Spraying contractors and larger farms have fields that are too wet, steep or small for a tractor. They need an agricultural spraying drone that travels in a pickup, is made ready at the field edge by two people, and empties a full tank on one charge. It works in dust, sun and drifting crop chemicals, and is rinsed with a hose every evening.

The crew already owns chargers and battery packs, and the drone must use these packs. Batteries must change by hand without tools, and the tank must come out for washing. The pilot needs a view ahead and behind, and the drone must sense obstacles and its height over the crop.

| Target | Value |
|---|---|
| Volume | 400 a year |
| Liquid | 50 L (50 kg) |
| Spray rate | at least 14 L/min |
| Swath | at least 6 m |
| Hover time, full tank | at least 10 min |
| Peak thrust | at least 1.5 times the full load on any rotor |
| Packed for travel | within 1,200 x 1,050 x 1,050 mm |
| In flight, blades included | within 3.5 x 3.5 m |
| Lifted by two people, without liquid and batteries | at most 50 kg |
| Hard landing | level, at twice the full weight |
| Existing packs | 66.6 V, 30 Ah, 13.5 kg; body 258 x 102 mm, 311 mm high; grooved sides, side latches, blade contacts |
| Filling mouth | at least 200 mm, for cleaning by hand |
| Electric parts | IP65 |
| Factory cost without batteries | at most €7,000 |

**Design reasoning**

**What 50 litres in the air asks**

1. *Weight.* My budget is 66 kg with batteries, but the pieces add up to nearer 72 kg, so I size for 72 + 50 = 122 kg. Each rotor holds 122 x 9.81 / 4 = 299 N. Tank and batteries centre 52 mm behind the rotors' middle. That moves the balance by up to 77 x 52 / 122 = 33 mm, and 33 / 806 puts 4% more on the rear rotors: 311 N.

2. *Four rotors.* In a 3.5 m square with 190 mm between tips, six rotors in a ring could be 1.07 m across and sweep 5.4 m². Four could be 1.65 m and sweep 8.6 m². Hover power goes with one over the root of the area, so six would need about 26% more than the largest four. I take four bought 56 x 20 inch folding propellers, 1,422 mm across, at ±806 mm; against these, six would still need 9% more. The price is that no rotor can fail safely. A failure drops up to 122 kg, so people must be kept clear of its path, at a distance to be worked out from height and speed.

3. *Direct drive.* A 45 rpm/V motor, built round a bought stator and magnet ring, turns at most 3,000 rpm unloaded at 66.6 V, which suits a propeller that peaks at 2,300 rpm, so no reducer is needed. The propeller asks about 20 N m at 296 N. The motor gives 20 N m rated and 38 N m peak, or about 550 N. Two 6004 bearings carry the shaft. The controller is rated at 200 A against about 165 A at peak.

4. *Two packs.* Full hover draws about 250 A. Using 80% of 60 Ah gives 48 / 250 x 60 = 11.5 min. At 14 L/min the tank is empty after 50 / 14 = 3.6 min, so one charge should do it. One pack, with its lighter aircraft at about 210 A, gives 6.9 min and fails. One pack stands ahead of the tank and one behind, to keep the balance.

**Getting 3 m of rotors into a pickup**

5. *Arms that cross.* Each arm is 722 mm from hinge to rotor. Folded straight down it would strike the ground, since its axis is only 554 mm up. Folded flat, two arms on one flank must lie side by side. Half a pod and half a tube, 107 mm, then widen each flank, giving about 1,134 mm, which fits only crosswise, with the length 2 mm inside 1,050. So the hinge pins lean 19.7°, front and rear in opposite senses. After 127° the front arm slopes up and the rear arm down by 15.6°, and they pass each other. Each lands in a rubber clip.

6. *A screwed sleeve as lock.* At peak thrust the hinge sees 550 x 0.722 = 397 N m. A lever latch would put this on one hook, about 6.4 kN across the 62 mm shell. Instead the tube swings into a half shell, and a sleeve screws over both halves and stops on a 5° cone. The 8 mm lead brings it off the thread in 3.25 turns. A greased O-ring resists loosening.

7. *Arm tube.* Carbon, 50 x 46 mm. At the root's mouth, 550 x 0.614 = 338 N m on 3,480 mm³ is 97 MPa. The tube's strength isn't known yet, so a bending test must prove tube and bond. The tube also carries two 16 mm² leads, a signal lead and the spray hose, with 100 mm of slack for the hinge.

**Carrying the arm's moment round a tank**

8. *Frame.* Two 30 x 64 mm hollow rails leave the middle open for the tank. Corner blocks sit between 3 mm plates above and below. The peak moment there, 550 x 0.773 = 425 N m, becomes 6.3 kN in each plate. Two 6 mm dowels per face take it, the busier one 3.7 kN at about 260 MPa of bearing, without counting the friction of six screws. A third dowel passes the lengthwise part, 4.0 kN, on into the rail at about 280 MPa; 6061-T6 yields in bearing at some 386 MPa. The rail bends more toward its middle: at a 17 mm hose port in its lower flange, 550 x 0.739 = 406 N m gives about 60 MPa, which even tripled at the port's edge stays below the 276 MPa yield.

9. *Legs.* Bent 32 x 2 mm tube, splayed 15°. At twice the weight four rubber sleeves take 600 N each on average. With the balance 33 mm back and the sleeves at ±292 mm, the rear ones take 665 N, 129 mm outboard of the leg's top. The splay alone makes that 86 N m, about 82 MPa across a bolt hole, with no help from the crossbars. Leg plates of 8 mm would then reach about 114 MPa, against some 110 MPa beside a weld. So they are 10 mm thick, which leaves at most 114 x 8/10 = 91 MPa for some 125 g more.

**Liquid low, current dry**

10. *Tank.* A tank that hung wholly under the deck, yet could still lift out upward between rails and batteries, would measure 270 x 376 mm in plan. For 52.5 L it would need 517 mm of height and reach the ground. So the tank drops through the frame, and its 428 mm shoulders rest on the rails. HDPE resists the chemicals. The mouth is 230 mm.

11. *Spray.* One bought 8 L/min pump is too small, so two hang under the tank. Each feeds two discs, which sit under the rotors where the downwash carries the spray. At 12,000 rpm a 76 mm disc needs 0.067 kg/s x 1,257 x 0.038² = 0.12 N m; its motor is rated at 0.14.

12. *Electrics.* A sealed bay would trap heat and condensation. I seal parts by themselves and let the bay drain. Three aren't sealed in the model yet: each battery socket needs a gasket against its pack and a closed drain, and the windings behind the bells' 18 mm vents and the merely coated hub board need potting. Two copper plates, potted in a tray, distribute the current. Every plus lead runs beside its minus.

**Processes for 400 aircraft**

The €7,000 aim decides these:
- Rails and crossbeams share one 6061-T6 extrusion. Corner blocks and motor mounts are extruded too, since milling 1,600 of each from solid wastes metal and hours.
- Decks, top plates and leg plates are laser-cut; dowel holes are reamed in a jig.
- Covers and pods are moulded in ASA, spray fittings in PA6-GF30. They need draft and even walls, but cost less than prints. ASA stands the sun; some solvents attack it, so it must be tried with the crew's chemicals.
- The tank is rotation moulded, as its size would make a blow mould dear.
- Hinge halves are turned and milled from extrusions, sleeves and motor bases are turned, and blade hubs are milled in 7075-T6.
- Stators, magnet rings, bearings, blades, controllers, pumps, sensors and connectors are bought.

**Assembly**

1. Screw and dowel the frame, and bond in the arm stubs.
2. Fit power module, hub board, top plates, battery guides, controller and cameras.
3. Add the landing gear with its radars.
4. Leak-test the tank with pumps and lid, and drop it in.
5. Build the arms on the bench, pin them on, and plug in leads and hoses.
6. Fit covers, then blades, and the batteries last.

**Service**

- Packs unlatch and lift out by hand.
- With the arms open, the tank lifts out after four keeper screws, two self-sealing couplings and one plug.
- A pod's shroud lifts off once the spray head, the pod's lower shell, the motor and two screws are out.
- Front arms open first and fold last.

**Check**

| Target | Verdict |
|---|---|
| 400 a year | Not shown: processes chosen for it, but assembly hours and suppliers' capacity must be worked out |
| 50 L | Met: 52.5 L to the brim |
| 14 L/min | To be tested: pumps rated 16 L/min at 2 bar |
| 6 m swath | To be tested |
| 10 min hover | To be tested: 11.5 min estimated |
| Thrust 1.5 | To be tested: 550 / 311 = 1.77 at the rear |
| Packed size | Met: 1,048 x 920 x 913 mm |
| 3.5 m square | Met: 3,034 mm |
| 50 kg lift | Met: 72 - 27 = about 45 kg |
| Hard landing | To be tested: at most 91 MPa estimated in the rear leg plates, against some 110 MPa beside a weld |
| Existing packs, no tools | Fit met: 258 mm bodies between rails 300 mm apart, latched by hand. Open: the buyer must state the packs' current limit, as each gives up to 670 / 2 = 335 A for seconds |
| Tank comes out | Met: arms open, with a hex key |
| 200 mm mouth | Met: 230 mm |
| Views and sensing | To be tested: two cameras, two radars fitted |
| IP65 | Missed at the battery sockets, whose 2 mm drains let dust in, and at the open windings and hub board, until all three are changed as above; the rest to be tested |
| €7,000 | Not costed, and quotes must be added up before release: served by shared extrusions, mouldings, laser-cut plate and bought stators and magnet rings |

Weak spots that stay open:
- The aircraft is about 6 kg over my budget. With a full tank the rear motors run some 5% above rated torque, until about 6 L are sprayed. Their heating at 311 N must be worked out, and a stator of higher rated torque chosen if it is too great.
- Nothing senses an unlocked arm. The sleeve's thread climbs at 2.3°, so greased friction leaves little reserve against loosening; this needs a vibration test. Each sleeve must get a catch against turning back, with a switch that blocks arming until it is home. That need is missed. The cone stops the sleeve at no fixed angle, so I must still work out a catch that holds at any angle and frees by hand, and a sealed switch with its lead. The model that follows has neither, and both hold up its release.
- Folded blades are held by pivot friction only, about 3 N m each. A road test must show that they stay put; if not, they need a strap.
- There is no stop button. The handset disarms, and each pack has its own switch. That switch lies behind blade tips 190 mm apart, so the flight controller is set to stop the rotors by itself when the aircraft stands on the ground without the handset's signal. This setting must be tested before release.

design.py (build123d, millimetres) builds the pieces and their assembly, and ends with product, the parts list, where each made piece names the folder of its shop programs. Part 1 of 4:

FILE: design.py
"""Folding four-rotor crop sprayer, 50 L, two batteries. Nose toward -y; it stands folded."""

import functools
import math

from build123d import *


# Frame
beam_w, beam_h, beam_web, beam_flange = 30, 64, 2.5, 6  # walls
frame_z, plate_t = 554, 3
rail_x, rail_front, rail_rear = 165, -420, 412
rail_in, rail_out = rail_x - beam_w / 2, rail_x + beam_w / 2
under_z, over_z = frame_z - beam_h / 2, frame_z + beam_h / 2
deck_z, top_z = under_z - plate_t, over_z + plate_t
nose_beam_y, mid_beam_y, tail_beam_y = -405, -273, 376
beam_screw_x, cover_tab_x, socket_screw_x, beam_port_x = 135, 75, 32, 105
rail_ports = [(-312, 0, 44), (296, 0, 44), (-243, 17, 10)]  # y, z and diameter of the cable ways
nose_rail_screws, tail_rail_screws, deck_rail_screws = [-404, -370, -335, -298, -262], [248, 338, 352], [248, 268, 288]
hose_port_y, payload_y, payload_thread, under_port_d, beam_port_d = 62, -222, 16, 17, 32
dowel_d, dowel_length, dowel_depth, rail_dowel_y, block_dowels = 6, 8, 7, 387, [(-62, 27), (-39, -40)]
antenna_at, antenna_stud = (196, -259), 8

# Arms
motor_xy = 806
hinge_x, hinge_y, hinge_roll, pin_offset = 244, 352, 19.7, 43
spread = math.degrees(math.atan2(motor_xy - hinge_y, motor_xy - hinge_x))
arm_length = math.hypot(motor_xy - hinge_x, motor_xy - hinge_y)
fold = 180 - math.degrees(math.atan(1 / (math.cos(math.radians(hinge_roll)) * math.tan(math.radians(spread)))))
arm_rise = math.degrees(math.asin(math.sin(math.radians(hinge_roll)) * math.sin(math.radians(fold))))
tube_d, tube_wall, tube_start, tube_past, tube_seat, root_bore = 50, 2, 10, 36, 50.1, 46
block_face, block_side, block_wing, block_bore = -22, 34, 70, 48
spigot_d, spigot_end, stub_bore, stub_screw_u = 54, -60, 42, -41
block_holes, block_tap, block_drill = [(-32, 27), (-52, 27), (-72, 27), (-32, -24), (-30, -46)], 10, 13  # along the stub and beside it
shell_d, shell_end, collar_d, mouth = 62, 76, 68, 7
cone_from, cone_to, cone_angle, barrel_d = 58, 74, 5, 57.2  # the lock's cone
cone_d = shell_d - 2 * (cone_to - cone_from) * math.tan(math.radians(cone_angle))
knuckle_r, knuckle_w, ear_in, ear_out, cheek_from, cheek_stock = 10, 22, 12.05, 25, 34.5, 0.4
thread_d, thread_root, thread_from, thread_to, thread_lead, thread_gap, thread_phase = 66, 62.4, 26, 50, 8, 4.2, -1
root_end, root_pin_u, sleeve_from, sleeve_to, sleeve_d, sleeve_turns = 108, 89, 24, 118, 72, 7
flute_d, flute_depth, flute_from, flute_count = 16, 1.5, 64, 10
bush_d, bush_bore, bush_tight, bush_length = 12, 8.05, 0.06, 10  # the bore closes 0.04 as the bush is pressed in
ring_from, ring_w, ring_seat, ring_land = 101.5, 2.7, 54, 57.6  # a greased O-ring 54 x 2, squeezed 0.2 in the last turn only, resists loosening; the sleeve still needs a catch
rest_y, rest_w, rest_foot, rest_screw_z, crush_d, cradle_r, clip_opens = 100, 30, 4, 16, 8, 31, 14

# Drive unit; the origin is where the motor's axis meets the tube's
mount_from, mount_top, mount_half, mount_flange, mount_foot = -124, 36, 44, 5, -38
clamp_screw_x, clamp_screw_z, slit, ear_w = [-112, -62, 30], -33, 2, 8
motor_screws = [(x, y) for x in (-24, 24) for y in (-36, 36)]
esc_from, esc_to, esc_top = -130, -78, 84
esc_screws = [(x, y) for x in (-117, -88) for y in (-37, 37)]
tub_screws = [(20, 5), (-20, -5), (-98, 5)]
lead_hole_x, lead_hole_d, hose_hole_d = -104, 28, 14
base_d, base_top, stator_bore, stator_d, stator_z, stator_h = 100, 47.5, 54, 128, 59, 25
shroud_screws, shroud_lip_d, shroud_lip_z = [(-66, 37), (-66, -37)], 106, 44.5
bearing_z, bearing_w, bearing_d, shaft_d, spacer_h = [51, 78], 12, 42, 20, 15  # 6004 bearings
bell_d, bell_bore, bell_from, bell_seam, bell_top, bell_screw_z, bell_screw_count = 144, 136, 51.5, 97, 101, 93.5, 8
vent_d, vent_r, notch_w, notch_r, notch_depth, notch_count = 18, 46, 8, 66, 2.5, 24
hub_t, hub_bore, pivot_y, post_d, washer_t, blade_root_d, blade_root_t, clamp_t = 6, 16, 48, 14, 1, 40, 12, 8
hub_screws = [(x, y) for x in (-11, 11) for y in (-18, 18)]
blade_z = bell_top + hub_t + washer_t + blade_root_t / 2
spring_gap, spring_t, pilot_h = 1.3, 0.8, 5  # a disc spring over each blade, 1.8 high when free, and the shaft's pilot in the hub
clamp_z = bell_top + hub_t + 2 * washer_t + blade_root_t + spring_gap
blade_from, blade_to, blade_step, blade_pitch, blade_droop = 12, 663, 21, 508, 20  # a 56 x 20 inch propeller
blade_toe = 3  # stowed, the blades lap at their tips
wall = 2.5
pod_r, pod_tail, pod_seam, pod_top, pod_floor = 82, -130, 31, 50, mount_foot - wall

# Spray head
foot_t, stalk_d, stalk_top, stalk_end = 4, 22, -48, -152
head_d, head_neck, head_floor, guard_d, disc_d, disc_z = 42, -136, -192, 84, 76, -217
head_screw_x, head_lip, feed_x, feed_h, spray_screw_y = 22, -161, 13, 8, 8
spray_motor_d, spray_motor_top, drip_x, drip_d, drip_length = 36, -160, 3.8, 10.5, 32

# Landing gear
leg_d, leg_wall, leg_splay, leg_rake, leg_bend = 32, 2, 15, 20, 70
skid_x, skid_z, skid_corner, skid_sleeve_y, skid_ring, skid_bore = 286, 28, 536, 292, 9, leg_d - 1.6
foot_plate_t, socket_d, socket_bore, socket_length, socket_bolt, leg_gap = 10, 38, 32.4, 56, 38, 10
foot_rail_screws = [316, 404]
bar_z, bar_d, thin_wall, band_length, band_reach, band_tab, clevis_gap, bar_end_depth = 324, 18, 1.5, 30, 31, 6, 6.4, 13
radar_lean, radar_face = 13, -16

# Tank, pumps and batteries
tank_y, tank_wall, tank_floor, tank_top = 52, 3.5, 241, 736
tank_half, tank_shoulder, tank_end, tank_r, tank_bead, belly_r = 135, 214, 188, 60, 145, 40
neck_r, neck_lip, neck_bead_z, neck_top, mouth_d = 135, 138, 753, 765, 230
channel_half, channel_y, channel_top = 48, -152, 520
groove_y, groove_z, groove_half = -172, 491, 20  # hoses and lead lie in it, clear of the battery
lid_r, lid_top, barb_reach, seal_t, seal_squeeze = 142.5, 777, 1.5, 5, 1.6
lid_hinge_x, lid_hinge_y, lid_hinge_z, lid_hinge_half, lid_hinge_t, lid_hinge_h, lid_stop = 70, 151, 749, 15, 5, 20, 7
lid_hinge_screws = [(x, lid_hinge_y - 9.5) for x in (-8, 8)]
keeper_screw_y, key_half, valve_y, valve_screw_y, valve_z = 25, 16, -129, 28, -22
outlet_d, outlet_thread, outlet_pitch, outlet_end, pump_z, pump_from = 60, 36, 1.5, 190, 213, 32
port_d, port_ring_y, port_ring_seat, nut_slot = 16, 23.5, 13, 8  # each pump's spigot is sealed by an O-ring 13 x 2
pump_screws = [(x, y) for x in (-42, 42) for y in (42, 74)]
tongue_y, tongue_top, meter_z, level_z, meter_port_x = -158, 460, 415, 330, 14
meter_screws = [(x, meter_z + z) for x in (-29, 29) for z in (-31, 31)]
battery_w, battery_t, battery_floor, battery_top, battery_reach = 258, 102, 359, 653, 75
battery_y = [mid_beam_y + battery_reach, tail_beam_y - battery_reach]
guide_in, guide_half, guide_t, guide_drop, guide_screw_y, guide_play = 122, 15, 18, 110, 8, 0.2
guide_ramp, guide_lead, catch_x, latch_catch = 9, 5, 137.3, 2.2
socket_h, socket_half, pole_x, well_floor, blade_tip = 33, 42, 15, 16, 28  # a pack's plus pole is at +x

# Covers and electronics
cover_base, cover_draft, eave_r = 520, 1, 5.5
sill_top, sill_knee, sill_foot, sill_lean, lamp_z, lamp_screw_x = 556, 540, 9, 15, 532, 18
sill_waist = sill_foot - (sill_knee - under_z) * math.tan(math.radians(sill_lean))
nose_plan = [(120, -525, 45), (177, -428, 20), (177, -320, 10), (128, -291, 10)]
nose_roof = [(-535, 596, 574), (-482, 626, 600), (-428, 650, 615), (-355, 659, 616), (-280, 655, 616)]  # y, crown, eave
nose_ridge, nose_brow = [(59, 570), (44, 681)], [(-270, 560), (-270, 680), (-437, 680, 20), (-545, 617), (-545, 560)]
tail_plan = [(91, 395, 4), (91, 364, 9), (171, 364, 9), (171, 498, 50)]
tail_top, nose_hem, tail_hem, panel_half, nose_panel_top, tail_panel_top, panel_t = 646, 547, 553, 45, 614, 624, 1.5
nose_posts, tail_posts = [(-92, -503), (92, -503)], [(-110, 472), (110, 472)]
nose_spacer, tail_spacer = 70, 100
board_y, board_size, board_t, board_screws, board_lift, plug_h = -458, (132, 66), 1.6, [(x, y) for x in (-61, 61) for y in (-28, 28)], 10, 16
hub_plugs = {"supply A": (-11, 25), "supply B": (11, 25), "front left": (47, 25), "rear left": (29, 25), "front right": (-47, 25), "rear right": (-29, 25),
             "camera": (47, -24), "controller B": (28, -24), "controller A": (9, -24), "payload": (-10, -24), "rear camera": (-28, -24), "radar": (-47, -24)}
bus_y, bus_z, bus_t, bus_pitch, bus_half = -339, 544, 3, 12, (26, 39)
pad_half, pad_room, pad_floor, pad_top = (42, 47), (32, 43), 5, 558
pad_screws = [(x, bus_y + y) for x in (-37, 37) for y in (-40.5, 40.5)]
outlet_rows, outlet_half, outlet_from, outlet_to, plug_to = [-314, -336, -358], (9, 14), 28, 54, 72
outlets = {"front left": (1, 0), "front right": (-1, 0), "rear battery": (1, 1), "rear left": (1, 2), "rear right": (-1, 2)}  # side and row
tail_x, tail_rows, fuse_y, fuse_d, fuse_xs = 6.5, [-315, -364], -335, 15, {"supply B": 17, "supply A": 0, "pumps": -17}
compass_y, compass_screw_x = -503, 15
controller_y, controller_screws, damper_h = -388, [(x, y) for x in (-50, 50) for y in (-28, 28)], 8
camera_at, camera_half, hanger_t, clinch_d = (0, -480, 456), 47, 4, 5.4
hanger_screws = [(31, camera_at[1] - 7), (31, camera_at[1] + 7)]
rear_camera_y, rear_camera_z, rear_camera_screw_x = 448, 586, 9


def sin(degrees):
    return math.sin(math.radians(degrees))


def cos(degrees):
    return math.cos(math.radians(degrees))


def tan(degrees):
    return math.tan(math.radians(degrees))


def outline(points, plane=Plane.XY):
    """A face through corners (x, y) or (x, y, radius)."""
    spots, ends, edges = [Vector(p[0], p[1]) for p in points], [], []
    for k, here in enumerate(spots):
        back, on = (spots[k - 1] - here).normalized(), (spots[(k + 1) % len(spots)] - here).normalized()
        r, half = points[k][2] if len(points[k]) > 2 else 0, back.get_angle(on) / 2
        ends.append((here + back * r / tan(half), here + (back + on).normalized() * (r / sin(half) - r), here + on * r / tan(half)) if r else (here, None, here))
    for k, (start, middle, end) in enumerate(ends):
        if middle:
            edges.append(Edge.make_three_point_arc(start, middle, end))
        if (ends[(k + 1) % len(ends)][0] - end).length > 1e-6:
            edges.append(Edge.make_line(end, ends[(k + 1) % len(ends)][0]))
    return plane * Face(Wire(edges))


def inset(points, by):
    """Corners that run anticlockwise, with every side moved inward."""
    spots, moved = [Vector(p[0], p[1]) for p in points], []
    for k, here in enumerate(spots):
        a, b = (here - spots[k - 1]).normalized(), (spots[(k + 1) % len(spots)] - here).normalized()
        shift = Vector(-a.Y - b.Y, a.X + b.X) * by / (1 + a.dot(b))
        r = points[k][2] if len(points[k]) > 2 else 0
        moved.append((here.X + shift.X, here.Y + shift.Y, r and max(r - math.copysign(1, a.cross(b).Z) * by, 0.5)))
    return moved


def both_sides(points):
    return [*points, *[(-p[0], *p[1:]) for p in reversed(points)]]


def both_ends(points):
    return [*points, *[(p[0], -p[1], *p[2:]) for p in reversed(points)]]


def oblong(half_x, half_y, r=0, x=0, y=0):
    return [(x + half_x, y - half_y, r), (x + half_x, y + half_y, r), (x - half_x, y + half_y, r), (x - half_x, y - half_y, r)]


def stacked(*levels, plane=Plane.XY):
    """A solid with straight flanks through outlines (height, corners)."""
    return Solid.make_loft([outline(points, plane.offset(z)).outer_wire() for z, points in levels], ruled=True)


def drafted(points, z0, z1, angle=1, plane=Plane.XY):
    """An outline at z0 that narrows toward z1."""
    return stacked((z0, points), (z1, inset(points, abs(z1 - z0) * tan(angle))), plane=plane)


def turned(points, axis=Axis.Z):
    """A solid of revolution through (radius, station)."""
    face = outline(points, Plane.XZ) if axis == Axis.Z else outline([(p[1], p[0], *p[2:]) for p in points])
    return Solid.revolve(face, 360, axis)


def rod(at, along, d, length, end_d=None):
    place = Plane(Vector(at), z_dir=Vector(along))
    return Solid.make_cone(d / 2, end_d / 2, length, place) if end_d else Solid.make_cylinder(d / 2, length, place)


def brick(x0, x1, y0, y1, z0, z1):
    return Solid.make_box(x1 - x0, y1 - y0, z1 - z0, Plane((x0, y0, z0)))


def cut(*tools):
    add(list(tools), mode=Mode.SUBTRACT)


def drill(places, along, d, depth):
    cut(*[rod(at, along, d, depth) for at in places])


def pair(points):
    """Places on the right, and their mirror images on the left."""
    return [(side * p[0], *p[1:]) for p in points for side in (1, -1)]


def level(points, z):
    return [(x, y, z) for x, y in points]


X, Y, Z = Vector(1, 0, 0), Vector(0, 1, 0), Vector(0, 0, 1)
arm_way, arm_across = Vector(cos(spread), sin(spread)), Vector(sin(spread), -cos(spread))


def on_block(u, across=0):
    """In plan, at the right rear corner: a place along the stub and beside it."""
    spot = Vector(hinge_x, hinge_y) + arm_way * u + arm_across * across
    return spot.X, spot.Y


block_screws = [on_block(*at) for at in block_holes]
foot_screws = [(rail_x, y) for y in foot_rail_screws]
stub_screw = on_block(stub_screw_u)
dowels = [(rail_x, rail_dowel_y), *(on_block(*at) for at in block_dowels)]
leg_way = Vector(-sin(leg_splay) * cos(leg_rake), -sin(leg_rake), cos(leg_splay) * cos(leg_rake))


def on_leg(z):
    """Where the axis of the right rear leg passes a height."""
    return Vector(skid_x, skid_corner, skid_z) + leg_way * ((z - skid_z) / leg_way.Z)


leg_top, leg_band = on_leg(deck_z - foot_plate_t), on_leg(bar_z)
band_across = leg_way.cross(X).normalized()
socket_across = leg_way.cross(Z).normalized()
socket_mitre = leg_way.get_angle(Z)
band_pin = leg_band + leg_way.cross(band_across) * band_reach
bar_half = band_pin.X - bar_end_depth - 3
folded_x = hinge_x + pin_offset * ((1 - cos(fold)) * cos(hinge_roll) * sin(spread) + sin(fold) * cos(spread))
folded_y = -hinge_y + pin_offset * ((1 - cos(fold)) * cos(hinge_roll) * cos(spread) - sin(fold) * sin(spread))
folded_z = pin_offset * (1 - cos(fold)) * sin(hinge_roll)
cradle_at = (folded_x - rail_out, folded_z * cos(arm_rise) + (rest_y - folded_y) * sin(arm_rise))


# ---------------------------------------------------------------- frame

def beam_section(plane):
    return outline(oblong(beam_w / 2, beam_h / 2, 1.5), plane) - outline(oblong(beam_w / 2 - beam_web, beam_h / 2 - beam_flange, 2), plane)


guide_screws = [y + k * guide_screw_y for y in battery_y for k in (-1, 1)]
keeper_screws = [tank_y + k * keeper_screw_y for k in (-1, 1)]
valve_screws = [valve_y + k * valve_screw_y for k in (-1, 1)]
hose_ports = [valve_y + k * hose_port_y for k in (-1, 1)]
rail_lanes = {"battery": 158.5, "hose": 166.5, "rotor": 173.8}
rest_screws = [(way * (rest_y - k * rest_screw_z * sin(arm_rise)), way * k * rest_screw_z * cos(arm_rise)) for way in (1, -1) for k in (1, -1)]


def make_side_rail():
    with BuildPart() as rail:
        extrude(beam_section(Plane.XZ.offset(-rail_front)), rail_rear - rail_front, dir=Y)
        for y, z, d in rail_ports:
            drill([(-beam_w / 2, y, z)], X, d, beam_w)
        drill([(-beam_w / 2, y, z) for y, z in rest_screws], X, crush_d + 0.1, beam_w)
        drill([(0, y, beam_h / 2) for y in nose_rail_screws + tail_rail_screws + guide_screws], -Z, 5, beam_flange)
        drill([(0, way * y, -beam_h / 2) for y in deck_rail_screws + foot_rail_screws for way in (1, -1)], Z, 5, beam_flange)
        drill([(0, y, -beam_h / 2) for y in keeper_screws + valve_screws], Z, 5, beam_flange)
        drill([(0, y, -beam_h / 2) for y in hose_ports], Z, under_port_d, beam_flange)
        drill([(0, payload_y, -beam_h / 2)], Z, payload_thread, beam_flange)  # on the side without a socket it drains the rail
        for way in (1, -1):
            drill([(0, y, way * beam_h / 2) for y in (rail_dowel_y, -rail_dowel_y)], -Z * way, dowel_d, beam_flange)
    return rail.part


def make_rail_plug():
    """Shuts the rail's rear end, and keeps the leads off its edges"""
    with BuildPart() as plug:
        extrude(outline(oblong(beam_w / 2 - beam_web + 0.5, beam_h / 2 - beam_flange + 0.5, 2.5)), 4)
        extrude(outline(oblong(9, 9.5, 4.4, x=rail_lanes["battery"] - rail_x - 4.5)), 4, mode=Mode.SUBTRACT)
    return plug.part


def make_crossbeam():
    with BuildPart() as beam:
        extrude(beam_section(Plane.YZ), rail_in, both=True)
        drill(pair([(beam_port_x, -beam_w / 2, 0)]), Y, beam_port_d, beam_w)
        drill(pair([(x, 0, beam_h / 2) for x in (beam_screw_x, cover_tab_x, socket_screw_x)]), -Z, 5, beam_flange)
        drill(pair([(x, 0, -beam_h / 2) for x in (beam_screw_x - 22, socket_screw_x)]), Z, 5, beam_flange)
    return beam.part


block_length = (hinge_x - rail_out) / cos(spread)
block_cell = oblong((block_wing - block_side - 4) / 2, beam_h / 2 - beam_flange, 3, x=(block_wing + block_side - 4) / 2)
plug_screw, plug_t, plug_tap, plug_drill = (38, 14), 2, 10, 13


def block_section():
    with BuildSketch() as section:
        add(outline(oblong((block_wing + block_side) / 2, beam_h / 2, 1.5, x=(block_wing - block_side) / 2)))
        add(outline(block_cell), mode=Mode.SUBTRACT)
        Circle(block_bore / 2, mode=Mode.SUBTRACT)
        for side in (1, -1):
            with Locations((plug_screw[0], side * plug_screw[1])):
                Circle(4.5)
                Rectangle(10, 4, align=(Align.MAX, Align.CENTER))
    return Plane.YZ.offset(block_face) * section.sketch


def make_corner_block():
    """A hollow section, mitred against the rail. Two dowels in each face pass the arm's moment into the plates, and six screws clamp them."""
    with BuildPart() as block:
        extrude(block_section(), 100, dir=-X)
        split(bisect_by=Plane((-block_length, 0, 0), z_dir=(cos(spread), -sin(spread), 0)))
        drill([(block_face, 0, 0)], -X, spigot_d, block_face - spigot_end)
        cut(rod((block_face, 0, 0), -X, spigot_d + 1, 0.5, spigot_d))
        for way in (1, -1):
            drill([(stub_screw_u, 0, way * beam_h / 2)], -Z * way, 5.5, 7)
            for d, depth in ((5, block_tap), (4.2, block_drill)):
                drill([(u, -across, way * beam_h / 2) for u, across in block_holes], -Z * way, d, depth)
            drill([(u, -across, way * beam_h / 2) for u, across in block_dowels], -Z * way, dowel_d, dowel_depth)
            for d, depth in ((5, plug_tap), (4.2, plug_drill)):
                drill([(block_face, plug_screw[0], way * plug_screw[1])], -X, d, depth)
    return block.part


def make_block_plug():
    """Shuts the block's open cell against spray. Its hollow edge lies against the stub's collar, so one screw holds it."""
    with BuildPart() as plug:
        with BuildSketch():
            add(outline(inset(block_cell, -3)))
            Circle(collar_d / 2 + 0.2, mode=Mode.SUBTRACT)
            with Locations(plug_screw):
                Circle(2.75, mode=Mode.SUBTRACT)
        extrude(amount=plug_t)
    return plug.part


def corner_plate(way):
    """The edge of a plate over a corner block, from the rail's side round to it again."""
    tip = on_block(block_face, block_side)
    points = [(rail_out, 236, 6), (200, 250, 8), (*tip, 4), (*on_block(block_face, -block_wing), 0), (rail_out, 400, 0)]
    return [(x, way * y, r) for x, y, r in points][::way]


def plate_holes(places, d):
    drill(level(pair(places), 0), Z, d, plate_t)


def ahead(places):
    return [(x, -y) for x, y in places]


battery_side = battery_w / 2 + 3
nose_deck_screws = [*[(rail_x, -y) for y in deck_rail_screws], *[(x, y) for x in (beam_screw_x - 22, socket_screw_x) for y in (nose_beam_y, mid_beam_y)]]
tail_deck_screws = [*[(rail_x, y) for y in deck_rail_screws], *[(x, tail_beam_y) for x in (beam_screw_x - 22, socket_screw_x)]]
nose_top_screws = [*[(rail_x, y) for y in nose_rail_screws], (beam_screw_x, nose_beam_y), (cover_tab_x, nose_beam_y), (beam_screw_x, mid_beam_y), *ahead(block_screws)]
tail_top_screws = [*[(rail_x, y) for y in tail_rail_screws], (beam_screw_x, tail_beam_y), *block_screws]
deck_lead_holes, deck_lead_d, deck_drains = [(82, -450)], 14, [(118, -297), (100, -380)]


def make_nose_deck():
    with BuildPart() as deck:
        edge = [(115, -517, 38), (rail_out - 8, rail_front - 4, 0), (rail_out, rail_front, 0), *corner_plate(-1), (rail_in, -236, 4), (rail_in, mid_beam_y + beam_w / 2, 4)]
        extrude(outline(both_sides(edge)), plate_t)
        plate_holes(nose_deck_screws + ahead([*foot_screws, stub_screw, *block_screws]), 5.5)
        plate_holes(ahead(dowels), dowel_d)
        plate_holes(nose_posts[1:] + [(compass_screw_x, compass_y)], 3.4)
        plate_holes(pad_screws[2:], 4.5)
        plate_holes(deck_drains, 7)
        plate_holes(deck_lead_holes, deck_lead_d)
        plate_holes([antenna_at], 8)
        drill([(x, board_y + y, 0) for x, y in board_screws], Z, 4.2, plate_t)
        drill(level(hanger_screws, 0), Z, clinch_d, plate_t)
    return deck.part


def make_tail_deck():
    with BuildPart() as deck:
        edge = [(battery_side, tail_beam_y - beam_w / 2, 6), (battery_side, tail_beam_y - 48, 6), (rail_in, tail_beam_y - 56, 6), (rail_in, 236, 4), *corner_plate(1), (rail_out, rail_rear, 0), (162, rail_rear + 6, 0), (162, 489, 42)]
        extrude(outline(both_sides(edge)), plate_t)
        plate_holes(tail_deck_screws + [*foot_screws, stub_screw, *block_screws], 5.5)
        plate_holes(dowels, dowel_d)
        plate_holes(tail_posts[1:] + [(rear_camera_screw_x, rear_camera_y)], 3.4)
    return deck.part


def make_nose_top_plate():
    with BuildPart() as plate:
        last = battery_y[0] + guide_half + 3
        edge = [(rail_out, rail_front, 3), *corner_plate(-1), (rail_out, last, 4), (rail_in, last, 4), (rail_in, mid_beam_y + beam_w / 2, 4)]
        extrude(outline(both_sides(edge)), plate_t)
        window = [(66, -345, 6), (66, nose_beam_y + beam_w / 2, 6), (rail_in - 4, nose_beam_y + beam_w / 2, 6), (rail_in - 4, mid_beam_y - beam_w / 2, 6)]
        extrude(outline(both_sides(window)), plate_t, dir=Z, mode=Mode.SUBTRACT)
        plate_holes(nose_top_screws + ahead([stub_screw]) + [(rail_x, y) for y in guide_screws[:2]] + [(x, mid_beam_y) for x in (cover_tab_x, socket_screw_x)], 5.5)
        plate_holes(ahead(dowels), dowel_d)
        plate_holes([antenna_at], 8)
        drill([(x, controller_y + y, 0) for x, y in controller_screws], Z, 3, plate_t)
    return plate.part


def make_tail_top_plate():
    with BuildPart() as plate:
        edge = [(rail_in, tail_beam_y - beam_w / 2, 4), (rail_in, 236, 4), *corner_plate(1), (rail_out, rail_rear, 3), (rail_in, rail_rear, 3), (rail_in, tail_beam_y + beam_w / 2 + 5, 4)]
        extrude(outline(both_sides(edge)), plate_t)
        plate_holes(tail_top_screws + [stub_screw] + [(rail_x, y) for y in guide_screws[2:]] + [(x, tail_beam_y) for x in (cover_tab_x, socket_screw_x)], 5.5)
        plate_holes(dowels, dowel_d)
    return plate.part


def make_tank_keeper():
    """Lies over the tank's bead and forks its key, so that the tank can neither lift nor slide."""
    tip, root = tank_half + 1 - rail_x, tank_bead - 0.5 - rail_x
    with BuildPart() as keeper:
        extrude(outline(both_ends([(root, -key_half - 0.3, 2), (tip, tip - root - key_half - 0.3, 2), (tip, -46, 5), (beam_w / 2, -46, 5)])), plate_t, dir=Z)
        drill([(0, k * keeper_screw_y, 0) for k in (1, -1)], Z, 5.5, plate_t)
    return keeper.part


tongue_x, horn_x, notch_x, guide_back, guide_r = guide_in - rail_x, -33.5, -21, 11, 5.2
guide_side = [(tongue_x, -guide_drop, 2), (horn_x, -guide_drop, 2), (horn_x, -84, 8), (-15.2, -60, 2), (-15.2, -48, 2), (-15 - guide_r, -36, 8), (-15 - guide_r, 0, guide_r), (guide_back, 0), (guide_back, guide_t),
              (notch_x, guide_t), (notch_x, 7, guide_r), (horn_x, 7, guide_r), (horn_x, guide_t), (tongue_x + guide_lead - 1, guide_t), (tongue_x, guide_t - guide_ramp)]
guide_front = [(guide_half + 1, guide_t - guide_ramp * (1 + 1 / guide_lead)), (guide_half + 1, guide_t), (guide_half - guide_lead, guide_t)]


def make_battery_guide():
    """A parallel tongue that runs in the battery's side groove and reaches below its middle. Its horn leads the pack in from 5 mm aside, and carries it"""
    with BuildPart() as guide:
        extrude(outline(guide_side, Plane.XZ), guide_half, both=True)
        for side in (1, -1):
            extrude(outline([(side * y, z) for y, z in guide_front], Plane.YZ.offset(tongue_x)), horn_x - tongue_x + 1, dir=X, mode=Mode.SUBTRACT)
        drill([(0, k * guide_screw_y, 0) for k in (1, -1)], Z, 5.5, guide_t)
    return guide.part


def make_battery_catch():
    """The battery's latch hooks under its inner edge"""
    inner = catch_x - rail_x
    with BuildPart() as catch:
        extrude(outline(oblong((guide_back - inner) / 2, guide_half, 2, x=(guide_back + inner) / 2)), plate_t)
        drill([(0, k * guide_screw_y, 0) for k in (1, -1)], Z, 5.5, plate_t)
    return catch.part


# ---------------------------------------------------------------- landing gear

leg_length = (leg_top - Vector(skid_x, skid_corner, skid_z)).length - leg_gap
leg_tangent = leg_bend * tan((90 + leg_rake) / 2)


def leg_holes(way):
    """Cross holes of one leg: place and direction."""
    flip = lambda v: Vector(v.X, way * v.Y, v.Z)
    return [(flip(leg_top - leg_way * socket_bolt), flip(socket_across)), (flip(leg_band), flip(band_across))]


def make_landing_loop():
    corner, top = Vector(skid_x, skid_corner, skid_z), leg_top - leg_way * leg_gap
    with BuildPart() as loop:
        with BuildLine():
            path = FilletPolyline(top, corner, (corner.X, -corner.Y, corner.Z), (top.X, -top.Y, top.Z), radius=leg_bend)
        with BuildSketch(Plane(top, z_dir=leg_way)):
            Circle(leg_d / 2)
            Circle(leg_d / 2 - leg_wall, mode=Mode.SUBTRACT)
        sweep(path=path)
        for at, along in leg_holes(1) + leg_holes(-1):
            drill([at - along * leg_d], along, 5.1, 2 * leg_d)
    return loop.part


def make_leg_socket():
    with BuildPart() as socket:
        add(rod((0, 0, -socket_length), Z, socket_d, socket_length + 12))
        drill([(0, 0, -socket_length)], Z, socket_bore, socket_length + 12)
        split(bisect_by=Plane((0, 0, 0), z_dir=(-sin(socket_mitre), 0, cos(socket_mitre))), keep=Keep.BOTTOM)
        drill([(0, -socket_d, -socket_bolt)], Y, 5.1, 2 * socket_d)
    return socket.part


def make_leg_plate():
    with BuildPart() as plate:
        extrude(outline([(177, 305, 8), (222, 316, 8), (222, 334, 8), (185, 350, 8), (184, 378, 10), (176, 413, 6), (154, 413, 6), (131, 370, 14), (131, 335, 14), (154, 305, 8)]), foot_plate_t)
        drill(level([*foot_screws, stub_screw], 0), Z, 5.5, foot_plate_t)
    return plate.part


def band_section():
    with BuildSketch() as section:
        Circle(socket_d / 2)
        Rectangle(band_reach + 7, band_tab, align=(Align.MIN, Align.CENTER))
        fillet(section.vertices().group_by(Axis.X)[0 if len(section.vertices()) == 4 else 1], 2)
        Circle(socket_bore / 2, mode=Mode.SUBTRACT)
    return section.sketch


def make_leg_band():
    with BuildPart() as band:
        extrude(band_section(), band_length / 2, both=True)
        drill([(x, -socket_d, 0) for x in (0, band_reach)], Y, 5.1, 2 * socket_d)
    return band.part


bar_end_profile = [(0, -7), (10.5, -7), (11.5, -6), (11.5, 35), (10.5, 36), (bar_d / 2 + 0.05, 36), (bar_d / 2 + 0.05, bar_end_depth + 3), (0, bar_end_depth + 3)]


def make_bar_end():
    """A clevis: the pin is at the origin, and the crossbar comes from +z."""
    with BuildPart() as end:
        add(turned(bar_end_profile))
        cut(brick(-12, 12, -clevis_gap / 2, clevis_gap / 2, -7, bar_end_depth - 1))
        drill([(0, -12, 0)], Y, 5.1, 24)
    return end.part


def make_crossbar():
    with BuildPart() as bar:
        add(rod((-bar_half, 0, 0), X, bar_d, 2 * bar_half))
        drill([(-bar_half, 0, 0)], X, bar_d - 2 * thin_wall, 2 * bar_half)
    return bar.part


def make_skid_sleeve():
    half = [(skid_bore / 2, -36), (21, -36, 1), (21.5, -25, 1), (skid_z - 0.5, -23, 3), (skid_z - 0.2, -skid_ring - 2), (skid_z - 1.2, -skid_ring, 1.5), (skid_z, 2 - skid_ring)]
    with BuildPart() as sleeve:
        add(turned(both_ends(half)))
    return sleeve.part


radar_clamp_y, shelf_z = 17, -22


def radar_section():
    """In the radar's own lean: a slit collar, the radar's back plate ahead and a shelf below."""
    with BuildSketch() as section:
        Circle(bar_d / 2 + 3)
        add(outline([(radar_face, 24, 1), (radar_face, shelf_z - 3, 1), (48, shelf_z - 3 - 64 * tan(-radar_lean), 1), (48, shelf_z - 64 * tan(-radar_lean), 1), (radar_face + 3, shelf_z + 0.7, 2), (radar_face + 3, 24, 1)]).translate((0, -12)))
        add(outline(oblong(4, 3, x=radar_face + 5)))
        add(outline(oblong(7, 6, 1, x=radar_clamp_y - 2)))
        Circle(bar_d / 2, mode=Mode.SUBTRACT)
    return section.sketch


radar_screws = pair([(18, -15.5)])
shelf_plane = Plane((0, radar_face, shelf_z - 15), x_dir=X, z_dir=(0, -sin(radar_lean), cos(radar_lean)))
shelf_screws = pair([(16, 52)])


def make_radar_bracket():
    with BuildPart() as bracket:
        extrude(Plane.YZ * radar_section(), 26, both=True)
        cut(brick(-26, 26, 0, radar_clamp_y + 6, -slit / 2, slit / 2))
        drill([(x, radar_face, z) for x, z in radar_screws], Y, 3.4, 3)
        drill([shelf_plane.from_local_coords((x, y, 0)) for x, y in shelf_screws], shelf_plane.z_dir, 3.4, 3.2)
        drill(pair([(14, radar_clamp_y, 6)]), -Z, 4.5, 5)
        drill(pair([(14, radar_clamp_y, -1)]), -Z, 4, 5)
    return bracket.part


# ---------------------------------------------------------------- arm hinge
# x runs along the open arm and y toward the pin, which stands along z at y = pin_offset.

def thread_grooves(inner_d, outer_d, shift=0):
    """The groove of the lock's square thread, turn by turn."""
    path = Edge.make_helix(thread_lead, thread_lead, (inner_d + outer_d) / 4)
    turn = Solid.sweep(outline(oblong((outer_d - inner_d) / 4, thread_gap / 2, x=(inner_d + outer_d) / 4), Plane.XZ), path, is_frenet=True)
    return [Plane.YZ.offset(thread_from + shift + k * thread_lead) * Rot(0, 0, -360 * thread_phase / thread_lead) * turn for k in range(-1, 4)]


@functools.cache
def threaded_band():
    with BuildPart() as band:
        add(rod((thread_from, 0, 0), X, thread_d, thread_to - thread_from))
        for groove in thread_grooves(thread_root, thread_d + 2):
            cut(groove)
    return band.part


def stub_section():
    with BuildSketch() as section:
        Circle(collar_d / 2)
        add(outline([(0, -ear_out), (pin_offset + knuckle_r + 1, -ear_out), (pin_offset + knuckle_r + 1, ear_out), (0, ear_out)]))
        add(outline(oblong(20, ear_in - cheek_stock, 1.5, x=shell_d / 2 + 20.5)), mode=Mode.SUBTRACT)
        Circle(stub_bore / 2, mode=Mode.SUBTRACT)
    return section.sketch


def root_section():
    with BuildSketch() as section:
        Circle(collar_d / 2)
        Rectangle(pin_offset + knuckle_r + 1, knuckle_w + 2 * cheek_stock, align=(Align.MIN, Align.CENTER))
        Circle(root_bore / 2, mode=Mode.SUBTRACT)
    return section.sketch


eye_top, eye_under = pin_offset + knuckle_r, pin_offset - knuckle_r
stub_side = [(spigot_end - 1, -40), (shell_end + 1, -40), (shell_end + 1, -7), (shell_end - 6, 0), (-mouth, 0, 6), (-mouth, eye_under, 6), (knuckle_r, eye_under, knuckle_r), (knuckle_r, eye_top, knuckle_r), (spigot_end - 1, eye_top)]
root_side = [(root_end + 1, -40), (root_end + 1, eye_top), (-knuckle_r, eye_top, knuckle_r), (-knuckle_r, eye_under, knuckle_r), (mouth, eye_under, 6), (mouth, 0.2), (shell_end + 1, 0.2, 6), (shell_end + 1, -40)]
stub_shoulder, root_shoulder = knuckle_r + 1, 19
spigot_profile = [(0, spigot_end), (spigot_d / 2 - 1, spigot_end), (spigot_d / 2 - 0.02, spigot_end + 1), (spigot_d / 2 - 0.02, block_face), (0, block_face)]
cone_profile = [(shell_d / 2, cone_from), (cone_d / 2, cone_to), (barrel_d / 2, shell_end)]
shell_profile = [(0, stub_shoulder), (shell_d / 2, stub_shoulder), *cone_profile, (0, shell_end)]
barrel_profile = [(0, root_shoulder), (shell_d / 2, root_shoulder), *cone_profile, (barrel_d / 2, root_end - 1.5), (barrel_d / 2 - 0.8, root_end), (0, root_end)]
seat_profile = [(tube_seat / 2 + 0.6, root_end), (tube_seat / 2, root_end - 1), (tube_seat / 2, tube_start), (root_bore / 2, tube_start)]


def make_arm_stub():
    """The fixed half: a spigot for the corner block, a fork for the pin and a threaded half shell that the tube swings into."""
    with BuildPart() as stub:
        extrude(Plane.YZ.offset(block_face) * stub_section(), stub_shoulder - block_face)
        add(turned(spigot_profile, Axis.X))
        add(turned(shell_profile, Axis.X))
        add(threaded_band())
        drill([(spigot_end, 0, 0)], X, stub_bore, shell_end - spigot_end)
        drill([(-mouth, 0, 0)], X, tube_seat, shell_end + mouth)
        extrude(outline(stub_side), 40, both=True, mode=Mode.INTERSECT)
        cut(brick(block_face, stub_shoulder, cheek_from, eye_top + 1, -ear_in, ear_in))
        drill([(0, pin_offset, -ear_out)], Z, 8, 2 * ear_out)
        for roll in (hinge_roll, -hinge_roll):
            way = Vector(0, sin(roll), cos(roll))
            drill([X * stub_screw_u - way * spigot_d], way, 5, 2 * spigot_d)
    return stub.part


def make_arm_root():
    """The moving half: it completes the stub's thread and cone when the arm is open. The tube is bonded against a shoulder, and keyed by two set screws that end within its wall."""
    with BuildPart() as root:
        extrude(Plane.YZ.offset(-knuckle_r) * root_section(), root_shoulder + knuckle_r)
        add(turned(barrel_profile, Axis.X))
        add(threaded_band())
        cut(turned([(0, root_end), *seat_profile, (root_bore / 2, -knuckle_r), (0, -knuckle_r)], Axis.X))
        cut(turned(oblong(3, ring_w / 2, x=ring_seat / 2 + 3, y=ring_from + ring_w / 2), Axis.X))
        extrude(outline(root_side), 40, both=True, mode=Mode.INTERSECT)
        for side in (1, -1):
            cut(brick(-knuckle_r, root_shoulder, cheek_from, eye_top + 1, *sorted((side * knuckle_w / 2, side * knuckle_w))))
        drill([(0, pin_offset, -knuckle_w)], Z, bush_d, 2 * knuckle_w)
        for roll in (hinge_roll, -hinge_roll):
            way = Vector(0, cos(roll), sin(roll))
            drill([X * root_pin_u - way * shell_d], way, 5, 2 * shell_d)
    return root.part


sleeve_relief, sleeve_crest, relief_d = cone_from - 1, thread_root + 0.4, thread_d + 0.6
sleeve_outside = [(sleeve_d / 2 - 1, sleeve_from), (sleeve_d / 2, sleeve_from + 1), (sleeve_d / 2, 94), (34, 104), (33, sleeve_to - 5), (29, sleeve_to)]
sleeve_bore = [(sleeve_crest / 2, sleeve_relief), *cone_profile[:2], (cone_d / 2, ring_from - 6.5), (ring_land / 2, ring_from - 3.5), (ring_land / 2, root_end + 3), (tube_d / 2 + 0.5, root_end + 3), (tube_d / 2 + 0.5, sleeve_to)]
flute_r = (sleeve_d + flute_d) / 2 - flute_depth


def make_lock_sleeve():
    """It stops on its cone alone, which wedges the stub's half shell onto tube and root, and locks itself. Thread, cone and O-ring are greased with PTFE paste."""
    with BuildPart() as sleeve:
        add(turned([(sleeve_crest / 2, sleeve_from), *sleeve_outside, *reversed(sleeve_bore), (relief_d / 2, sleeve_relief), (relief_d / 2, thread_to), (sleeve_crest / 2, thread_to)], Axis.X))
        for groove in thread_grooves(thread_root - 2, thread_d + 0.4, -thread_lead / 2):
            cut(groove)
        drill([(flute_from, flute_r * cos(360 * k / flute_count), flute_r * sin(360 * k / flute_count)) for k in range(flute_count)], X, flute_d, sleeve_to - flute_from)
    return sleeve.part


bush_profile = [(bush_bore / 2, 1), (8, 1), (8, 0), ((bush_d + bush_tight) / 2, 0), ((bush_d + bush_tight) / 2, 0.5 - bush_length), (bush_d / 2 - 0.3, -bush_length), (bush_bore / 2, -bush_length)]


def make_hinge_bush():
    with BuildPart() as bush:
        add(turned(bush_profile))
    return bush.part


def make_arm_tube():
    """Bought: roll-wrapped carbon tube, cut and drilled."""
    start, length = tube_start - arm_length, arm_length - tube_start + tube_past
    with BuildPart() as tube:
        add(rod((start, 0, 0), X, tube_d, length))
        drill([(start, 0, 0)], X, tube_d - 2 * tube_wall, length)
        drill([(root_pin_u - arm_length, -tube_d, 0)], Y, 5, 2 * tube_d)
        drill([(lead_hole_x, 0, 0)], Z, lead_hole_d, tube_d)
        drill([(0, 0, 0)], -Z, hose_hole_d, tube_d)
    return tube.part


def about_cradle(r, angle):
    return cradle_at[0] + r * cos(clip_opens + angle), cradle_at[1] + r * sin(clip_opens + angle)


rest_strut = [(0, -26), (20, -26, 6), (*about_cradle(cradle_r + 2, -92), 0), (*about_cradle(cradle_r + 2, 150), 0), (11, 26, 3), (0, 26)]


def make_arm_rest():
    """A ribbed strut from the rail; its cradle reaches past the tube's middle and backs the lips of the clip."""
    half, at = rest_w / 2, Vector(*cradle_at)
    pocket = inset([*rest_strut[:3], (*cradle_at, 0), *rest_strut[3:]], 3.2)
    with BuildPart() as rest:
        add(drafted(rest_strut, -half, half, 0.6))
        add(brick(0, 3, -25.5, 25.5, -half, half))
        cut(drafted([(max(x, rest_foot), y, r) for x, y, r in pocket], half, 3 - half, 0.6))
        for along in (36, 72, 108):
            rib = Plane(Vector(15, 0) + Vector(cos(48), sin(48)) * along, x_dir=(cos(48), sin(48), 0), z_dir=Z)
            add(drafted(oblong(1.2, 45), 1 - half, half - 4, 0.6, rib) & drafted(inset(rest_strut, 2), -half, half, 0.6))
        ring = rod(at - Z * half, Z, 2 * cradle_r + 6, rest_w, 2 * cradle_r + 5.4)
        add(ring & drafted([*(about_cradle(50, a) for a in (75, 135, 225, 285)), cradle_at], -half, half, 0.6))
        cut(rod(at - Z * half, Z, 2 * cradle_r, rest_w, 2 * cradle_r + 0.6))
        drill([(0, k * rest_screw_z, 0) for k in (1, -1)], X, 5.5, 5)
    return rest.part


clip_gap = 65


def make_rest_clip():
    """Its lips reach past the tube's middle, and hold the folded arm."""
    with BuildPart() as clip:
        add(rod((0, 0, -rest_w / 2), Z, 2 * cradle_r, rest_w, 2 * cradle_r + 0.6))
        drill([(0, 0, -rest_w / 2)], Z, tube_d - 0.4, rest_w)
        extrude(outline([(0, 0), (tube_d / 2 * cos(clip_gap), -tube_d / 2 * sin(clip_gap)), (26, -30), (50, 0), (26, 30), (tube_d / 2 * cos(clip_gap), tube_d / 2 * sin(clip_gap))]), rest_w, both=True, mode=Mode.SUBTRACT)
    return clip.part


# ---------------------------------------------------------------- drive unit

def mount_section():
    under = mount_top - mount_flange
    with BuildSketch() as section:
        Circle(tube_d / 2 + 3)
        add(outline(oblong(mount_half, mount_flange / 2, 1, y=mount_top - mount_flange / 2)))
        for side in (1, -1):
            add(outline(oblong(1.5, (under - 8) / 2 + 1, x=side * 23.5, y=(under + 8) / 2)))
        add(outline(oblong(slit / 2 + ear_w, 7, 1, y=mount_foot + 7)))
        Circle(tube_d / 2, mode=Mode.SUBTRACT)
    return section.sketch


def make_motor_mount():
    """A slit clamp on the tube, with a table for motor and controller"""
    with BuildPart() as mount:
        extrude(Plane.YZ.offset(mount_from) * mount_section(), tube_past - mount_from)
        cut(brick(mount_from, tube_past, -slit / 2, slit / 2, mount_foot, 0))
        drill(level(motor_screws, mount_top), -Z, 6.6, mount_flange)
        drill(level(esc_screws, mount_top), -Z, 4.5, mount_flange)
        drill(level(shroud_screws, mount_top), -Z, 3.4, mount_flange)
        drill([(lead_hole_x, 0, mount_top)], -Z, lead_hole_d, mount_top)
        drill([(0, 0, mount_foot)], Z, hose_hole_d, 20)
        drill(level(tub_screws, mount_foot), Z, 4, 16)
        drill([(x, -slit / 2, clamp_screw_z) for x in clamp_screw_x], -Y, 4.5, ear_w)
        drill([(x, slit / 2, clamp_screw_z) for x in clamp_screw_x], Y, 4, ear_w)
    return mount.part


seat_top = bearing_z[1] + bearing_w
base_profile = [(bearing_d / 2 + 0.5, mount_top), (base_d / 2 - 0.5, mount_top), (base_d / 2, mount_top + 0.5), (base_d / 2, shroud_lip_z), (shroud_lip_d / 2, shroud_lip_z), (shroud_lip_d / 2, base_top), (30, base_top), (30, stator_z), (stator_bore / 2 - 0.02, stator_z),
                (stator_bore / 2 - 0.02, stator_z + stator_h), (stator_bore / 2 - 1, stator_z + stator_h + 2), (stator_bore / 2 - 1, seat_top + 2.5), (18.5, seat_top + 2.5), (18.5, seat_top), (bearing_d / 2, seat_top), (bearing_d / 2, mount_top + 0.5)]


def make_motor_base():
    """Carries the stator outside and both bearings inside"""
    with BuildPart() as base:
        add(turned(base_profile))
        drill(level(motor_screws, mount_top), Z, 6, base_top - mount_top)
    return base.part


spacer_sizes, shaft_spacer_sizes = (37, bearing_d - 0.2), (shaft_d + 0.2, 25)  # bore and outside


def spacer_ring(bore, d):
    return turned([(bore / 2, 0), (d / 2 - 0.3, 0), (d / 2, 0.3), (d / 2, spacer_h - 0.3), (d / 2 - 0.3, spacer_h), (bore / 2, spacer_h)])


def make_bearing_spacer():
    with BuildPart() as spacer:
        add(spacer_ring(*spacer_sizes))
    return spacer.part


def make_shaft_spacer():
    with BuildPart() as spacer:
        add(spacer_ring(*shaft_spacer_sizes))
    return spacer.part


shaft_head = bell_top - 3
shaft_profile = [(0, bearing_z[0] + 0.2), (shaft_d / 2 - 0.6, bearing_z[0] + 0.2), (shaft_d / 2 + 0.005, bearing_z[0] + 1.2), (shaft_d / 2 + 0.005, shaft_head), (13, shaft_head), (13, bell_top - 0.3),
                 (hub_bore / 2 - 0.02, bell_top - 0.3), (hub_bore / 2 - 0.02, bell_top + pilot_h - 0.5), (hub_bore / 2 - 0.5, bell_top + pilot_h), (0, bell_top + pilot_h)]


def make_motor_shaft():
    """Its head takes the rotor's thrust from the cap, and its pilot centres the hub"""
    with BuildPart() as shaft:
        add(turned(shaft_profile))
        drill([(0, 0, bearing_z[0] + 0.2)], Z, 6, 14)
        drill([(0, 0, bearing_z[0] + 0.2)], Z, 5, 18)
    return shaft.part


def make_shaft_washer():
    with BuildPart() as washer:
        Cylinder(12.5, 3, align=(Align.CENTER, Align.CENTER, Align.MAX))
        Hole(3.3)
    return washer.part


cap_profile = [(shaft_d / 2 - 0.01, seat_top), (13, seat_top), (13, seat_top + 3.5), (28, seat_top + 3.5), (28, bell_seam), (bell_bore / 2 - 7, bell_seam), (bell_bore / 2 - 7, seat_top), (bell_bore / 2 - 0.5, seat_top), (bell_bore / 2 - 0.03, seat_top + 0.5),
               (bell_bore / 2 - 0.03, bell_seam), (bell_d / 2, bell_seam), (bell_d / 2, bell_seam + 1), (bell_d / 2 - 4, bell_top), (13.2, bell_top), (13.2, shaft_head), (shaft_d / 2 - 0.01, shaft_head)]
bell_screw_ways = [Vector(cos(a), sin(a)) for a in (360 / bell_screw_count * (k + 0.5) for k in range(bell_screw_count))]


def make_bell_cap():
    with BuildPart() as cap:
        add(turned(cap_profile))
        with BuildSketch(Plane.XY.offset(bell_top)), PolarLocations(notch_r + 10, notch_count):
            SlotCenterToCenter(20, notch_w)
        extrude(amount=-notch_depth, mode=Mode.SUBTRACT)
        drill([way * vent_r + Z * bell_top for way in bell_screw_ways], -Z, vent_d, bell_top - bell_seam)
        drill(level(hub_screws, bell_top), -Z, 5, 8)
        for way in bell_screw_ways:
            drill([way * (bell_bore / 2) + Z * bell_screw_z], -way, 3, 8)
    return cap.part


def make_stator():
    """Bought: a 36-slot stack on a spoked carrier."""
    with BuildPart() as stator:
        with BuildSketch(Plane.XY.offset(stator_z)):
            Circle(47)
            with PolarLocations(54, 36):
                Rectangle(17, 4.4)
            with PolarLocations(stator_d / 2 - 1.1, 36):
                Rectangle(2, 8.6)
            with PolarLocations(36, 8):
                Circle(6, mode=Mode.SUBTRACT)
            Circle(stator_bore / 2, mode=Mode.SUBTRACT)
        extrude(amount=stator_h)
    return stator.part


def make_winding():
    """Bought with the stack: a coil on each tooth, joined by the ring of their ends."""
    coil = Solid.extrude(outline(oblong(3.9, stator_h / 2 + 3.5, 3), Plane.YZ.offset(-6.5)) - outline(oblong(2.2, stator_h / 2), Plane.YZ.offset(-6.5)), X * 13)
    with BuildPart() as winding:
        with Locations((0, 0, stator_z + stator_h / 2)), PolarLocations(54.5, 36):
            add(coil)
        add(turned([(50, stator_z - 4.5), (53, stator_z - 4.5), (53, stator_z - 2), (50, stator_z - 2)]))
    return winding.part


def make_magnet_ring():
    """Bought: the bell's skirt with its back iron and 42 magnets."""
    with BuildPart() as ring:
        add(turned([(bell_bore / 2, bell_from), (bell_d / 2 - 1, bell_from), (bell_d / 2, bell_from + 1), (bell_d / 2, bell_seam), (bell_bore / 2, bell_seam)]))
        with Locations((0, 0, stator_z + stator_h / 2)), PolarLocations(stator_d / 2 + 2.6, 42):
            Box(3.6, 8, stator_h)
        for way in bell_screw_ways:
            drill([way * (bell_d / 2) + Z * bell_screw_z], -way, 3.4, 5)
            drill([way * (bell_d / 2) + Z * bell_screw_z], -way, 6.2, 1.5)
    return ring.part


def make_blade_hub():
    """The pivot screws draw the clamp plate hard onto the posts; disc springs give the blades their friction."""
    with BuildPart() as hub:
        with BuildSketch():
            SlotCenterToCenter(2 * pivot_y, 36, rotation=90)
        extrude(amount=hub_t)
        for side in (1, -1):
            add(rod((0, side * pivot_y, 0), Z, post_d, clamp_z - bell_top))
        drill([(0, side * pivot_y, 0) for side in (1, -1)], Z, 8, clamp_z - bell_top)
        drill(level(hub_screws, 0), Z, 5.5, hub_t)
        drill([(0, 0, 0)], Z, hub_bore, hub_t)
    return hub.part


def make_clamp_plate():
    with BuildPart() as plate:
        with BuildSketch():
            add(outline(both_sides([(18, -pivot_y - 18, 17), (18, 14 - pivot_y, 20), (12, -16, 20), (12, 16, 20), (18, pivot_y - 14, 20), (18, pivot_y + 18, 17)])))
            Circle(5.5, mode=Mode.SUBTRACT)
        extrude(amount=clamp_t)
        with Locations(*[(0, side * pivot_y, clamp_t) for side in (1, -1)]):
            CounterSinkHole(4.25, 8.96, counter_sink_angle=90)
    return plate.part


def make_blade_washer():
    with BuildPart() as washer:
        Cylinder(17, washer_t, align=(Align.CENTER, Align.CENTER, Align.MIN))
        Hole(post_d / 2 + 0.2)
    return washer.part


def eased(x, start, end):
    share = min(max((x - start) / (end - start), 0), 1)
    return share * share * (3 - 2 * share)


def on_blade(x, t, side=0):
    """A point of the cambered section at x, a share t of the chord behind the leading edge, which is toward +y."""
    wide = eased(x, blade_from, 115)
    chord, lead = 27 + wide * (74 - 0.09 * x), 13.5 + wide * (18.5 - 0.022 * x)
    pitch = eased(x, blade_from, 165) * math.degrees(math.atan(blade_pitch / math.tau / (x + pivot_y)))
    rise = 5 * eased(x, blade_from, 300) - blade_droop * (max(x - 360, 0) / (blade_to - 360)) ** 2.5
    half = (10 - 7.5 * x / blade_to) * (1.48 * math.sqrt(t) - 0.63 * t - 1.76 * t ** 2 + 1.42 * t ** 3 - 0.51 * t ** 4) + 0.45 * t
    along, up = lead - chord * t, side * half + pitch / 500 * chord * (4 * t * (1 - t) - 0.8)
    return Vector(x, along * cos(pitch) - up * sin(pitch), rise + along * sin(pitch) + up * cos(pitch))


def aerofoil(x):
    shares = [1, 0.8, 0.6, 0.4, 0.22, 0.1, 0.03]
    points = [*(on_blade(x, t, 1) for t in shares), on_blade(x, 0), *(on_blade(x, t, -1) for t in reversed(shares))]
    return Wire([Edge.make_spline(points, parameters=list(range(len(points)))), Edge.make_line(points[-1], points[0])])


blade_stations = range(blade_from, blade_to + 1, blade_step)


@functools.cache
def make_blade_ccw():
    """Bought with the drive, in balanced pairs."""
    with BuildPart() as blade:
        add(Solid.make_loft([aerofoil(x) for x in blade_stations]))
        Cylinder(blade_root_d / 2, blade_root_t)
        Hole(post_d / 2 + 0.1)
    return blade.part


def make_blade_cw():
    with BuildPart() as blade:
        add(mirror(make_blade_ccw(), Plane.XZ, mode=Mode.PRIVATE))
    return blade.part

def make_speed_controller():
    """Bought: potted, finned, with a driver for the spray disc."""
    middle, half = (esc_from + esc_to) / 2, (esc_to - esc_from) / 2
    with BuildPart() as case:
        add(stacked((mount_top, oblong(half, mount_half, 5, x=middle)), (esc_top - 14, oblong(half, mount_half, 5, x=middle)), (esc_top, oblong(half - 3, mount_half - 9, 5, x=middle))))
        cut(*[brick(esc_from, esc_to, y - 1.7, y + 1.7, esc_top - 9, esc_top) for y in range(-30, 31, 6)])
        drill(level(esc_screws, mount_top), Z, 4, 10)
    return case.part


def pod_plan(front, side, tail, tail_half, r):
    return both_ends([(tail, -tail_half, 8), (-0.48 * side, -side, r), (0.42 * front, -side, r), (front, -0.42 * side, r)])


pod_waist = pod_plan(pod_r, pod_r, pod_tail, 58, 64)


def tub_body(inside=0):
    floor = pod_plan(57 - inside / 2, 41 - inside / 2, pod_tail + 3 + inside, 29 - inside / 2, 12)
    return stacked((pod_floor + inside, floor), (4 + inside / 2, inset(pod_plan(pod_r, pod_r, pod_tail, 58, 44), 2.2 + inside)), (pod_seam, inset(pod_waist, inside)))


def tube_notch():
    r = tube_d / 2 + 1
    return Solid.extrude(outline([(-r, -r, r - 1), (r, -r, r - 1), (r + 1, pod_seam + 1), (-r - 1, pod_seam + 1)], Plane.YZ.offset(pod_tail - 1)), X * 9)


def make_pod_tub():
    with BuildPart() as tub:
        add(tub_body())
        cut(tub_body(wall))
        cut(tube_notch())
        drill(level(tub_screws, pod_floor), Z, 4.5, wall)
        drill([(0, 0, pod_floor)], Z, hose_hole_d + 0.5, wall)
        cut(*[Solid.extrude(outline(oblong(2, 15, 1.9, x=x), Plane.XY.offset(pod_floor)), Z * wall) for x in (-80, -70, -60, -50)])
    return tub.part


def shroud_body(inside=0):
    crown = pod_plan(pod_r - 7, pod_r - 7, pod_tail + 2.4, 52, 60)
    return stacked((pod_seam, inset(pod_waist, inside)), (42 - inside * 0.4, inset(pod_waist, 0.3 + inside)), (pod_top - inside, inset(crown, inside * 0.45)))


def shroud_well():
    """The step that takes the motor base's lip, and the hole for its flange."""
    lip, bore = shroud_lip_d / 2, base_d / 2 + 0.3
    return turned([(0, pod_top), (lip + 0.4, pod_top), (lip + 0.3, shroud_lip_z), (bore + 0.1, shroud_lip_z), (bore, shroud_lip_z - wall), (0, shroud_lip_z - wall)])


def make_pod_shroud():
    """Held by the motor's lip and two screws from below: with the motor unscrewed it lifts off."""
    with BuildPart() as shroud:
        add(shroud_body())
        cut(shroud_body(wall))
        add(rod((0, 0, shroud_lip_z - wall), Z, shroud_lip_d + 4.6, pod_top - shroud_lip_z + 1, shroud_lip_d + 4.9))
        add([rod(at, Z, 6.2, base_top - mount_top + 1, 6.6) for at in level(shroud_screws, mount_top)])
        cut(shroud_well())
        cut(*[rod(at, Z, 2.5, 10, 2.3) for at in level(shroud_screws, mount_top)])
        cut(drafted(oblong(32, mount_half + 1, 4, x=esc_to - 31), pod_seam - 1, pod_top + 1, 0.6))
        drill([(64 * cos(a), 64 * sin(a), base_top) for a in (0, 45, 90, 125, 235, 270, 315)], Z, 10, wall)
        cut(drafted(oblong(10, 15, 5, x=-56), mount_top, pod_top + 1, 0.6))
    return shroud.part


def make_pod_collar():
    with BuildPart() as collar:
        Cylinder(33, 6, align=(Align.CENTER, Align.CENTER, Align.MIN))
        Hole(tube_d / 2 - 0.8)
    return collar.part
